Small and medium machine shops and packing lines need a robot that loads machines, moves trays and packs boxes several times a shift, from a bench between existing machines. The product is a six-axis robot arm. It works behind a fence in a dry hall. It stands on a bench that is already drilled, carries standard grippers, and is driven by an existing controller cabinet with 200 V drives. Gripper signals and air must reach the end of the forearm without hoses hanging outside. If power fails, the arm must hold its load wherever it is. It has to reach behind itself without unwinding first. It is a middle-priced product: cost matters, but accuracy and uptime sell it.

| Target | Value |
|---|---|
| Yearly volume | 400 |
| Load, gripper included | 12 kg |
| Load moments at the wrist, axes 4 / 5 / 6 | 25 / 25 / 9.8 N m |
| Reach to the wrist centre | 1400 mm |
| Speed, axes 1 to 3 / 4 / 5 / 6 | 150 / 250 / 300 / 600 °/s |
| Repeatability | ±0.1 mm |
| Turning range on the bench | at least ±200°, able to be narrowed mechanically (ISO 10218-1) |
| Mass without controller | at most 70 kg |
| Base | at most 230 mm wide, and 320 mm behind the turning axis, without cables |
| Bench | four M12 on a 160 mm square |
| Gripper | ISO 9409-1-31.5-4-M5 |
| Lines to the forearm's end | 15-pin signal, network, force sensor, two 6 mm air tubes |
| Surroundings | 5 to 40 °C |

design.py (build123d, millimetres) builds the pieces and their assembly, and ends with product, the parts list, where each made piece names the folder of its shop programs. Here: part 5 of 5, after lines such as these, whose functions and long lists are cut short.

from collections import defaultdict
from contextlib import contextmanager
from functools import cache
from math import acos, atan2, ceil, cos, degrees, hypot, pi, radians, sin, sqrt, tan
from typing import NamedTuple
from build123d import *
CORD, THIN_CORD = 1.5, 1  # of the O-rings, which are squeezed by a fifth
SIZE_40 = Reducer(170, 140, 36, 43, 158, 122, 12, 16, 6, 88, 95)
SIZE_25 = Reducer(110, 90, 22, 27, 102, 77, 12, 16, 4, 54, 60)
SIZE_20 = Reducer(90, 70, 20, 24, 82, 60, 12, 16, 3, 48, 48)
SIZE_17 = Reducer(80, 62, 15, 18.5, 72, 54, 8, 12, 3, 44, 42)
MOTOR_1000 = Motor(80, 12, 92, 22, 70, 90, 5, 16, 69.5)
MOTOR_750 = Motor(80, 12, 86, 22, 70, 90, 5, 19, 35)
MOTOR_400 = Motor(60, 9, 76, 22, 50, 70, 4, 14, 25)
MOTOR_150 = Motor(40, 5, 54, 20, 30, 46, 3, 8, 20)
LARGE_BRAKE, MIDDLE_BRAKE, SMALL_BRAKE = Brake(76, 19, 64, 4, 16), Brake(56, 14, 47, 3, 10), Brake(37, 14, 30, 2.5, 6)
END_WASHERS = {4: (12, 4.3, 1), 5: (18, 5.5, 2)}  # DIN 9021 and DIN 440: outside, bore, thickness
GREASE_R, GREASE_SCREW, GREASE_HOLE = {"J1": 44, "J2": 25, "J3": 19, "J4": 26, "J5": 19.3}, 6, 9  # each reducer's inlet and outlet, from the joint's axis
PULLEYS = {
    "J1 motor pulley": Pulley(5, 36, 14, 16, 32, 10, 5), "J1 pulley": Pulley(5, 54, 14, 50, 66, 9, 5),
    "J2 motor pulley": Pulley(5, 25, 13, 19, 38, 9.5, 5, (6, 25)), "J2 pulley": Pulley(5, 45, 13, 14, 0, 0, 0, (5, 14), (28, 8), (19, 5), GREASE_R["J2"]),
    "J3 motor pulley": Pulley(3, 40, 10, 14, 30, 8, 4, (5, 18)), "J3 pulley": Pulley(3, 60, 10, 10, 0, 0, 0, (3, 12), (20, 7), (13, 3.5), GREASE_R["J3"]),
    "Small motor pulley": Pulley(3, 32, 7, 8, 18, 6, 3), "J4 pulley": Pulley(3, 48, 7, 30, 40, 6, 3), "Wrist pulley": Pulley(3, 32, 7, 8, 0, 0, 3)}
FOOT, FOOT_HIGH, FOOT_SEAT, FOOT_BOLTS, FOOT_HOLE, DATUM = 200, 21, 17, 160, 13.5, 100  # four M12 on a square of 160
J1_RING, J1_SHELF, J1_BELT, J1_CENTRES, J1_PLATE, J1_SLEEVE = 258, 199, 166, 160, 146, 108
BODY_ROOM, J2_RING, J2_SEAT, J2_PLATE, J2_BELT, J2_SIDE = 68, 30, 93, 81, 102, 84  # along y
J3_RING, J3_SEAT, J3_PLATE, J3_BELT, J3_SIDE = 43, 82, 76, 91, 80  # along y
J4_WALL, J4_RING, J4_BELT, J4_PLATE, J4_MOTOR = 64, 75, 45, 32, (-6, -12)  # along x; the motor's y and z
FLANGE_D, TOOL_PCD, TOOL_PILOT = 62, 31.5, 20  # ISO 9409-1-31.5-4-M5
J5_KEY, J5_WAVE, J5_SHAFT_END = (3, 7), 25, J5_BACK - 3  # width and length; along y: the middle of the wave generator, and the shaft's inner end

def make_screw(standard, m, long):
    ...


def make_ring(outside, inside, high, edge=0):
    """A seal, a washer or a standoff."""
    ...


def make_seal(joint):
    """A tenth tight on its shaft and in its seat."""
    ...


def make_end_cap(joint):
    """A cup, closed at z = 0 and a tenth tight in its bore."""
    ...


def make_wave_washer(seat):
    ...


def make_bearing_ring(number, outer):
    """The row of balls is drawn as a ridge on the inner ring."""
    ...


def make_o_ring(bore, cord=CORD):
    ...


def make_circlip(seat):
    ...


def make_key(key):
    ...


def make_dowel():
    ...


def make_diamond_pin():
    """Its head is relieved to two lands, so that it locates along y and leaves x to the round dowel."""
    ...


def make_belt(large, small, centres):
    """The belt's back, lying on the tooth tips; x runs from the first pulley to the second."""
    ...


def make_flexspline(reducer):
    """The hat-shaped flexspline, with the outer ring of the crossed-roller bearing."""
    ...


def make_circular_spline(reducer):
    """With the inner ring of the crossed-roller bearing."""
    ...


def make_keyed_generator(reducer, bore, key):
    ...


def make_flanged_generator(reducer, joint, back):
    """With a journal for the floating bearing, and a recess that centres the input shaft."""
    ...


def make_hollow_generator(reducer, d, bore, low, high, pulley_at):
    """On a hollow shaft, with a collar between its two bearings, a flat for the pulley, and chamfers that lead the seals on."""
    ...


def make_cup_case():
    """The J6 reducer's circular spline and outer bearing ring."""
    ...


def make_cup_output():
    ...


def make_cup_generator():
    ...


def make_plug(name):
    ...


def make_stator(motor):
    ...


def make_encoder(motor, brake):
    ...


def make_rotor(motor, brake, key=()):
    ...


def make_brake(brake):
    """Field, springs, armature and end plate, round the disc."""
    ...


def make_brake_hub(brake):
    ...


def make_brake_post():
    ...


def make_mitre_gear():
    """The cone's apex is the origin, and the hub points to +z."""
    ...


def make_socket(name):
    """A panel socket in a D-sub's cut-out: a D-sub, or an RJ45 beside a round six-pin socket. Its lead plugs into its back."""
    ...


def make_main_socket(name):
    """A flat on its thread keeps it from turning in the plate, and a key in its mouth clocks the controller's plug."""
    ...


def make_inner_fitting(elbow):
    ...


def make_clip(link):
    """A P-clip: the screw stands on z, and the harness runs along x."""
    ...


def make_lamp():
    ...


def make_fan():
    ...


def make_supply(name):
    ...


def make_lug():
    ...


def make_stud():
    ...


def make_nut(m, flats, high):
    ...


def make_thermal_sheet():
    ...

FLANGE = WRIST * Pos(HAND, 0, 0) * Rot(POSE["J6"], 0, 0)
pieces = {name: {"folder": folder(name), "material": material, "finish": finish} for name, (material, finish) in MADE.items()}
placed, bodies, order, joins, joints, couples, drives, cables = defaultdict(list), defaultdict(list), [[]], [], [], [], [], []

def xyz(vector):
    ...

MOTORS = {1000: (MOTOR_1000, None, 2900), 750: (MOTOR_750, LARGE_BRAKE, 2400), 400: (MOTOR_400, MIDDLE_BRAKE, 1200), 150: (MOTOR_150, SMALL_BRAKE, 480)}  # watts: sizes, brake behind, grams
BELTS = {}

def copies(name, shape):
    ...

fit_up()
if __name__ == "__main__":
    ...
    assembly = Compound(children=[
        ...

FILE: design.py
        *copies("Bearing 618.5 inner ring", make_bearing_ring("618/5", outer=False)),  # Bearing 618.5 inner ring
        *copies("Bearing 618.5 outer ring", make_bearing_ring("618/5", outer=True)),  # Bearing 618.5 outer ring
        *copies("Bearing 688 inner ring", make_bearing_ring("688", outer=False)),  # Bearing 688 inner ring
        *copies("Bearing 688 outer ring", make_bearing_ring("688", outer=True)),  # Bearing 688 outer ring
        *copies("Bearing 6002 inner ring", make_bearing_ring("6002", outer=False)),  # Bearing 6002 inner ring
        *copies("Bearing 6002 outer ring", make_bearing_ring("6002", outer=True)),  # Bearing 6002 outer ring
        *copies("Bearing 6003 inner ring", make_bearing_ring("6003", outer=False)),  # Bearing 6003 inner ring
        *copies("Bearing 6003 outer ring", make_bearing_ring("6003", outer=True)),  # Bearing 6003 outer ring
        *copies("Bearing 6806 inner ring", make_bearing_ring("6806", outer=False)),  # Bearing 6806 inner ring
        *copies("Bearing 6806 outer ring", make_bearing_ring("6806", outer=True)),  # Bearing 6806 outer ring
        *copies("Bearing 6808 inner ring", make_bearing_ring("6808", outer=False)),  # Bearing 6808 inner ring
        *copies("Bearing 6808 outer ring", make_bearing_ring("6808", outer=True)),  # Bearing 6808 outer ring
        *copies("Bearing 6810 inner ring", make_bearing_ring("6810", outer=False)),  # Bearing 6810 inner ring
        *copies("Bearing 6810 outer ring", make_bearing_ring("6810", outer=True)),  # Bearing 6810 outer ring
        *copies("Bearing 6814 inner ring", make_bearing_ring("6814", outer=False)),  # Bearing 6814 inner ring
        *copies("Bearing 6814 outer ring", make_bearing_ring("6814", outer=True)),  # Bearing 6814 outer ring
        *copies("Bearing 6900 inner ring", make_bearing_ring("6900", outer=False)),  # Bearing 6900 inner ring
        *copies("Bearing 6900 outer ring", make_bearing_ring("6900", outer=True)),  # Bearing 6900 outer ring
        *copies("Bearing 6901 inner ring", make_bearing_ring("6901", outer=False)),  # Bearing 6901 inner ring
        *copies("Bearing 6901 outer ring", make_bearing_ring("6901", outer=True)),  # Bearing 6901 outer ring
        *copies("Brake 37", make_brake(SMALL_BRAKE)),  # Brake 37
        *copies("Brake 37 hub", make_brake_hub(SMALL_BRAKE)),  # Brake 37 hub
        *copies("Brake 56", make_brake(MIDDLE_BRAKE)),  # Brake 56
        *copies("Brake 56 hub", make_brake_hub(MIDDLE_BRAKE)),  # Brake 56 hub
        *copies("Brake 76", make_brake(LARGE_BRAKE)),  # Brake 76

        *copies("Brake 76 hub", make_brake_hub(LARGE_BRAKE)),  # Brake 76 hub
        *copies("Brake post", make_brake_post()),  # Brake post
        *copies("Brake release socket", make_socket("Brake release socket")),  # Brake release socket
        *copies("Brake supply", make_supply("Brake supply")),  # Brake supply
        *copies("Circlip 12", make_circlip(12)),  # Circlip 12
        *copies("Circlip 17", make_circlip(17)),  # Circlip 17
        *copies("Circlip 24", make_circlip(24)),  # Circlip 24
        *copies("Circlip 35", make_circlip(35)),  # Circlip 35
        *copies("Clip 17", make_clip("forearm")),  # Clip 17
        *copies("Clip 20", make_clip("elbow")),  # Clip 20
        *copies("Clip 21", make_clip("upper arm")),  # Clip 21
        *copies("Clip 23", make_clip("shoulder")),  # Clip 23
        *copies("Circular spline 17", make_circular_spline(SIZE_17)),  # Circular spline 17
        *copies("Circular spline 20", make_circular_spline(SIZE_20)),  # Circular spline 20
        *copies("Circular spline 25", make_circular_spline(SIZE_25)),  # Circular spline 25
        *copies("Circular spline 40", make_circular_spline(SIZE_40)),  # Circular spline 40
        *copies("D-sub socket", make_socket("D-sub socket")),  # D-sub socket
        *copies("DC-DC board", make_supply("DC-DC board")),  # DC-DC board
        *copies("Diamond pin", make_diamond_pin()),  # Diamond pin
        *copies("Dowel", make_dowel()),  # Dowel
        *copies("Earth lug", make_lug()),  # Earth lug
        *copies("Earth nut", make_nut(4, 7, 3.2)),  # Earth nut
        *copies("Earth stud", make_stud()),  # Earth stud
        *copies("End cap 16", make_end_cap("J3")),  # End cap 16
        *copies("End cap 26", make_end_cap("J2")),  # End cap 26
        *copies("End washer M4", make_ring(*END_WASHERS[4])),  # End washer M4
        *copies("End washer M5", make_ring(*END_WASHERS[5])),  # End washer M5
        *copies("Fan", make_fan()),  # Fan
        *copies("Fan nut", make_nut(4, 7, 3.2)),  # Fan nut
        *copies("Flexspline 17", make_flexspline(SIZE_17)),  # Flexspline 17
        *copies("Flexspline 20", make_flexspline(SIZE_20)),  # Flexspline 20
        *copies("Flexspline 25", make_flexspline(SIZE_25)),  # Flexspline 25
        *copies("Flexspline 40", make_flexspline(SIZE_40)),  # Flexspline 40
        *copies("Grease plug", make_screw("ISO4026", GREASE_SCREW, 6)),  # Grease plug
        *copies("Small grease plug", make_screw("ISO4026", 3, 6)),  # Small grease plug
        *copies("Inner air elbow", make_inner_fitting(True)),  # Inner air elbow
        *copies("Inner air fitting", make_inner_fitting(False)),  # Inner air fitting
        *copies("J1 belt", make_belt(*BELTS["J1 belt"])),  # J1 belt
        *copies("J1 wave generator", make_hollow_generator(SIZE_40, 50, 42, -7, J1_RING - J1_BELT + 1, J1_RING - J1_BELT - 20)),  # J1 wave generator
        *copies("J2 belt", make_belt(*BELTS["J2 belt"])),  # J2 belt
        *copies("J2 wave generator", make_flanged_generator(SIZE_40, "J2", J2_RING)),  # J2 wave generator
        *copies("J3 belt", make_belt(*BELTS["J3 belt"])),  # J3 belt
        *copies("J3 wave generator", make_flanged_generator(SIZE_25, "J3", J3_RING)),  # J3 wave generator
        *copies("J4 belt", make_belt(*BELTS["J4 belt"])),  # J4 belt
        *copies("J4 wave generator", make_hollow_generator(SIZE_20, 30, 24, J4_BELT - J4_RING - 1, 32, J4_BELT - J4_RING + 11)),  # J4 wave generator
        *copies("J5 wave generator", make_keyed_generator(SIZE_17, 10, J5_KEY)),  # J5 wave generator
        *copies("J6 circular spline", make_cup_case()),  # J6 circular spline
        *copies("J6 flexspline", make_cup_output()),  # J6 flexspline
        *copies("J6 wave generator", make_cup_generator()),  # J6 wave generator
        *copies("Key 3x7", make_key(J5_KEY)),  # Key 3x7
        *copies("Key 3x12", make_key(PULLEYS["J3 pulley"].key)),  # Key 3x12
        *copies("Key 5x14", make_key(PULLEYS["J2 pulley"].key)),  # Key 5x14
        *copies("Key 5x18", make_key(PULLEYS["J3 motor pulley"].key)),  # Key 5x18
        *copies("Key 6x25", make_key(PULLEYS["J2 motor pulley"].key)),  # Key 6x25
        *copies("Lamp", make_lamp()),  # Lamp
        *copies("Lamp nut", make_nut(12, 14, 3)),  # Lamp nut
        *copies("Lock washer", make_ring(8, 4.3, 0.8)),  # Lock washer
        *copies("Mitre gear", make_mitre_gear()),  # Mitre gear
        *copies("Motor 150 W encoder", make_encoder(*MOTORS[150][:2])),  # Motor 150 W encoder
        *copies("Motor 150 W rotor", make_rotor(*MOTORS[150][:2])),  # Motor 150 W rotor
        *copies("Motor 150 W stator", make_stator(MOTOR_150)),  # Motor 150 W stator
        *copies("Motor 400 W encoder", make_encoder(*MOTORS[400][:2])),  # Motor 400 W encoder
        *copies("Motor 400 W rotor", make_rotor(*MOTORS[400][:2], PULLEYS["J3 motor pulley"].key)),  # Motor 400 W rotor
        *copies("Motor 400 W stator", make_stator(MOTOR_400)),  # Motor 400 W stator
        *copies("Motor 750 W encoder", make_encoder(*MOTORS[750][:2])),  # Motor 750 W encoder
        *copies("Motor 750 W rotor", make_rotor(*MOTORS[750][:2], PULLEYS["J2 motor pulley"].key)),  # Motor 750 W rotor
        *copies("Motor 750 W stator", make_stator(MOTOR_750)),  # Motor 750 W stator
        *copies("Motor 1000 W encoder", make_encoder(*MOTORS[1000][:2])),  # Motor 1000 W encoder
        *copies("Motor 1000 W rotor", make_rotor(*MOTORS[1000][:2])),  # Motor 1000 W rotor
        *copies("Motor 1000 W stator", make_stator(MOTOR_1000)),  # Motor 1000 W stator
        *copies("Network socket", make_socket("Network socket")),  # Network socket
        *copies("O-ring 24", make_o_ring(24, THIN_CORD)),  # O-ring 24
        *copies("O-ring 44", make_o_ring(44, THIN_CORD)),  # O-ring 44
        *copies("O-ring 46", make_o_ring(46)),  # O-ring 46
        *copies("O-ring 47", make_o_ring(47)),  # O-ring 47
        *copies("O-ring 51", make_o_ring(51)),  # O-ring 51
        *copies("O-ring 54", make_o_ring(54)),  # O-ring 54
        *copies("O-ring 56", make_o_ring(56)),  # O-ring 56
        *copies("O-ring 57", make_o_ring(57)),  # O-ring 57
        *copies("O-ring 64", make_o_ring(64)),  # O-ring 64
        *copies("O-ring 84", make_o_ring(84)),  # O-ring 84
        *copies("O-ring 88", make_o_ring(88)),  # O-ring 88
        *copies("O-ring 91", make_o_ring(91)),  # O-ring 91
        *copies("O-ring 134", make_o_ring(134)),  # O-ring 134
        *copies("Power socket", make_main_socket("Power")),  # Power socket
        *copies("Power socket nut", make_ring(44, 36, 4)),  # Power socket nut
        *copies("Signal socket", make_main_socket("Signal")),  # Signal socket
        *copies("Signal socket nut", make_nut(24, 28, 4)),  # Signal socket nut
        *copies("Power plug", make_plug("Power plug")),  # Power plug
        *copies("Small power plug", make_plug("Small power plug")),  # Small power plug
        *copies("Release plug", make_plug("Release plug")),  # Release plug
        *copies("Brake rail plug", make_plug("Brake rail plug")),  # Brake rail plug
        *copies("Control rail plug", make_plug("Control rail plug")),  # Control rail plug
        *copies("Brake plug", make_plug("Brake plug")),  # Brake plug
        *copies("Lamp plug", make_plug("Lamp plug")),  # Lamp plug
        *copies("Fan plug", make_plug("Fan plug")),  # Fan plug
        *copies("Encoder plug", make_plug("Encoder plug")),  # Encoder plug
        *copies("Command plug", make_plug("Command plug")),  # Command plug
        *copies("Network plug", make_plug("Network plug")),  # Network plug
        *copies("User plug", make_plug("User plug")),  # User plug
        *copies("Shaft seal 8", make_seal("J5")),  # Shaft seal 8
        *copies("Shaft seal 10", make_seal("J6")),  # Shaft seal 10
        *copies("Shaft seal 12", make_seal("J3")),  # Shaft seal 12
        *copies("Shaft seal 17", make_seal("J2")),  # Shaft seal 17
        *copies("Shaft seal 30", make_seal("J4")),  # Shaft seal 30
        *copies("Shaft seal 50", make_seal("J1")),  # Shaft seal 50
        *copies("Standoff", make_ring(4.2, 3, 8)),  # Standoff
        *copies("Thermal sheet", make_thermal_sheet()),  # Thermal sheet
        *copies("Washer M6", make_ring(12, 6.4, 1.6)),  # Washer M6
        *copies("Washer M8", make_ring(15, 8.4, 1.6)),  # Washer M8
        *copies("Wave washer 16", make_wave_washer(16)),  # Wave washer 16
        *copies("Wave washer 22", make_wave_washer(22)),  # Wave washer 22
        *copies("Wave washer 32", make_wave_washer(32)),  # Wave washer 32
        *copies("Wave washer 42", make_wave_washer(42)),  # Wave washer 42
        *copies("Wave washer 65", make_wave_washer(65)),  # Wave washer 65
        *copies("Wrist belt", make_belt(*BELTS["Wrist belt"])),  # Wrist belt
        *copies("Button screw M3x6", make_screw("ISO7380", 3, 6)),  # Button screw M3x6
        *copies("Button screw M3x8", make_screw("ISO7380", 3, 8)),  # Button screw M3x8
        *copies("Button screw M4x6", make_screw("ISO7380", 4, 6)),  # Button screw M4x6
        *copies("Button screw M4x8", make_screw("ISO7380", 4, 8)),  # Button screw M4x8
        *copies("Button screw M4x10", make_screw("ISO7380", 4, 10)),  # Button screw M4x10
        *copies("Button screw M4x35", make_screw("ISO7380", 4, 35)),  # Button screw M4x35
        *copies("Button screw M5x12", make_screw("ISO7380", 5, 12)),  # Button screw M5x12
        *copies("Cap screw M2.5x6", make_screw("ISO4762", 2.5, 6)),  # Cap screw M2.5x6
        *copies("Cap screw M2.5x20", make_screw("ISO4762", 2.5, 20)),  # Cap screw M2.5x20
        *copies("Cap screw M3x5", make_screw("ISO4762", 3, 5)),  # Cap screw M3x5
        *copies("Cap screw M3x6", make_screw("ISO4762", 3, 6)),  # Cap screw M3x6
        *copies("Cap screw M3x8", make_screw("ISO4762", 3, 8)),  # Cap screw M3x8
        *copies("Cap screw M3x10", make_screw("ISO4762", 3, 10)),  # Cap screw M3x10
        *copies("Cap screw M3x12", make_screw("ISO4762", 3, 12)),  # Cap screw M3x12
        *copies("Cap screw M3x20", make_screw("ISO4762", 3, 20)),  # Cap screw M3x20
        *copies("Cap screw M3x30", make_screw("ISO4762", 3, 30)),  # Cap screw M3x30
        *copies("Cap screw M4x8", make_screw("ISO4762", 4, 8)),  # Cap screw M4x8
        *copies("Cap screw M4x10", make_screw("ISO4762", 4, 10)),  # Cap screw M4x10
        *copies("Cap screw M4x12", make_screw("ISO4762", 4, 12)),  # Cap screw M4x12
        *copies("Cap screw M4x16", make_screw("ISO4762", 4, 16)),  # Cap screw M4x16
        *copies("Cap screw M4x20", make_screw("ISO4762", 4, 20)),  # Cap screw M4x20
        *copies("Cap screw M4x25", make_screw("ISO4762", 4, 25)),  # Cap screw M4x25
        *copies("Cap screw M4x30", make_screw("ISO4762", 4, 30)),  # Cap screw M4x30
        *copies("Cap screw M5x12", make_screw("ISO4762", 5, 12)),  # Cap screw M5x12
        *copies("Cap screw M5x16", make_screw("ISO4762", 5, 16)),  # Cap screw M5x16
        *copies("Cap screw M5x20", make_screw("ISO4762", 5, 20)),  # Cap screw M5x20
        *copies("Cap screw M5x30", make_screw("ISO4762", 5, 30)),  # Cap screw M5x30
        *copies("Cap screw M6x30", make_screw("ISO4762", 6, 30)),  # Cap screw M6x30
        *copies("Cap screw M6x35", make_screw("ISO4762", 6, 35)),  # Cap screw M6x35
        *copies("Cap screw M6x50", make_screw("ISO4762", 6, 50)),  # Cap screw M6x50
        *copies("Cap screw M8x25", make_screw("ISO4762", 8, 25)),  # Cap screw M8x25
        *copies("Cap screw M10x40", make_screw("ISO4762", 10, 40)),  # Cap screw M10x40
        *copies("Countersunk screw M6x20", make_screw("ISO10642", 6, 20)),  # Countersunk screw M6x20
        *copies("Set screw M3x5", make_screw("ISO4026", 3, 5)),  # Set screw M3x5
        *copies("Set screw M4x6", make_screw("ISO4026", 4, 6)),  # Set screw M4x6
        *copies("Set screw M5x6", make_screw("ISO4026", 5, 6)),  # Set screw M5x6
    ])

    product = {
        "name": "Six-axis industrial robot arm, 1400 mm, 12 kg",
        "yearly": 400,
        "pieces": pieces,
        "bodies": dict(bodies),
        "joins": joins,
        "joints": joints,
        "couples": couples,
        "drives": drives,  # within three quarters of the motor's torque times the ratio; rated is within the reducer's limit for average torque, peak within its repeated peak
        "tools": [{"on": "Tool flange-1", "at": xyz(FLANGE.position), "payload_kg": 12}],
        "cables": cables,
        "order": order[0],
        "show": [
            {"move": {"J1": 40, "J2": -50, "J3": 30, "J5": -30}, "seconds": 1.3},
            {"move": {"J1": 40, "J2": -78, "J3": 40, "J5": -16, "J6": 90}, "seconds": 0.8},
            {"move": {"J1": 40, "J2": -35, "J3": 45, "J5": -63, "J6": 90}, "seconds": 0.9},
            {"move": {"J1": 150, "J2": -50, "J3": 55, "J4": 90, "J5": 90, "J6": -180}, "seconds": 1.5},
            {"move": {"J1": 150, "J2": -98, "J3": 75, "J4": 0, "J5": -31, "J6": -180}, "seconds": 1.1},
            {"move": {"J1": 0, "J2": 0, "J3": 0, "J4": 0, "J5": 0, "J6": 0}, "seconds": 1.5}],
        "stands": False,
        "mounted": ["Base-1"],
        "spec": {"grams": 63000, "volts": 200, "mates": [["Base-1", f"holes {FOOT_BOLTS}"], ["Tool flange-1", f"PCD {TOOL_PCD}"]],
                 "loads": [{"on": "Tool flange-1", "newtons": 118, "way": [0, 0, -1]},
                           *[{"joint": joint, "newton_metres": moment} for joint, moment in (("J4", 25), ("J5", 25), ("J6", 9.8))]]},
    }
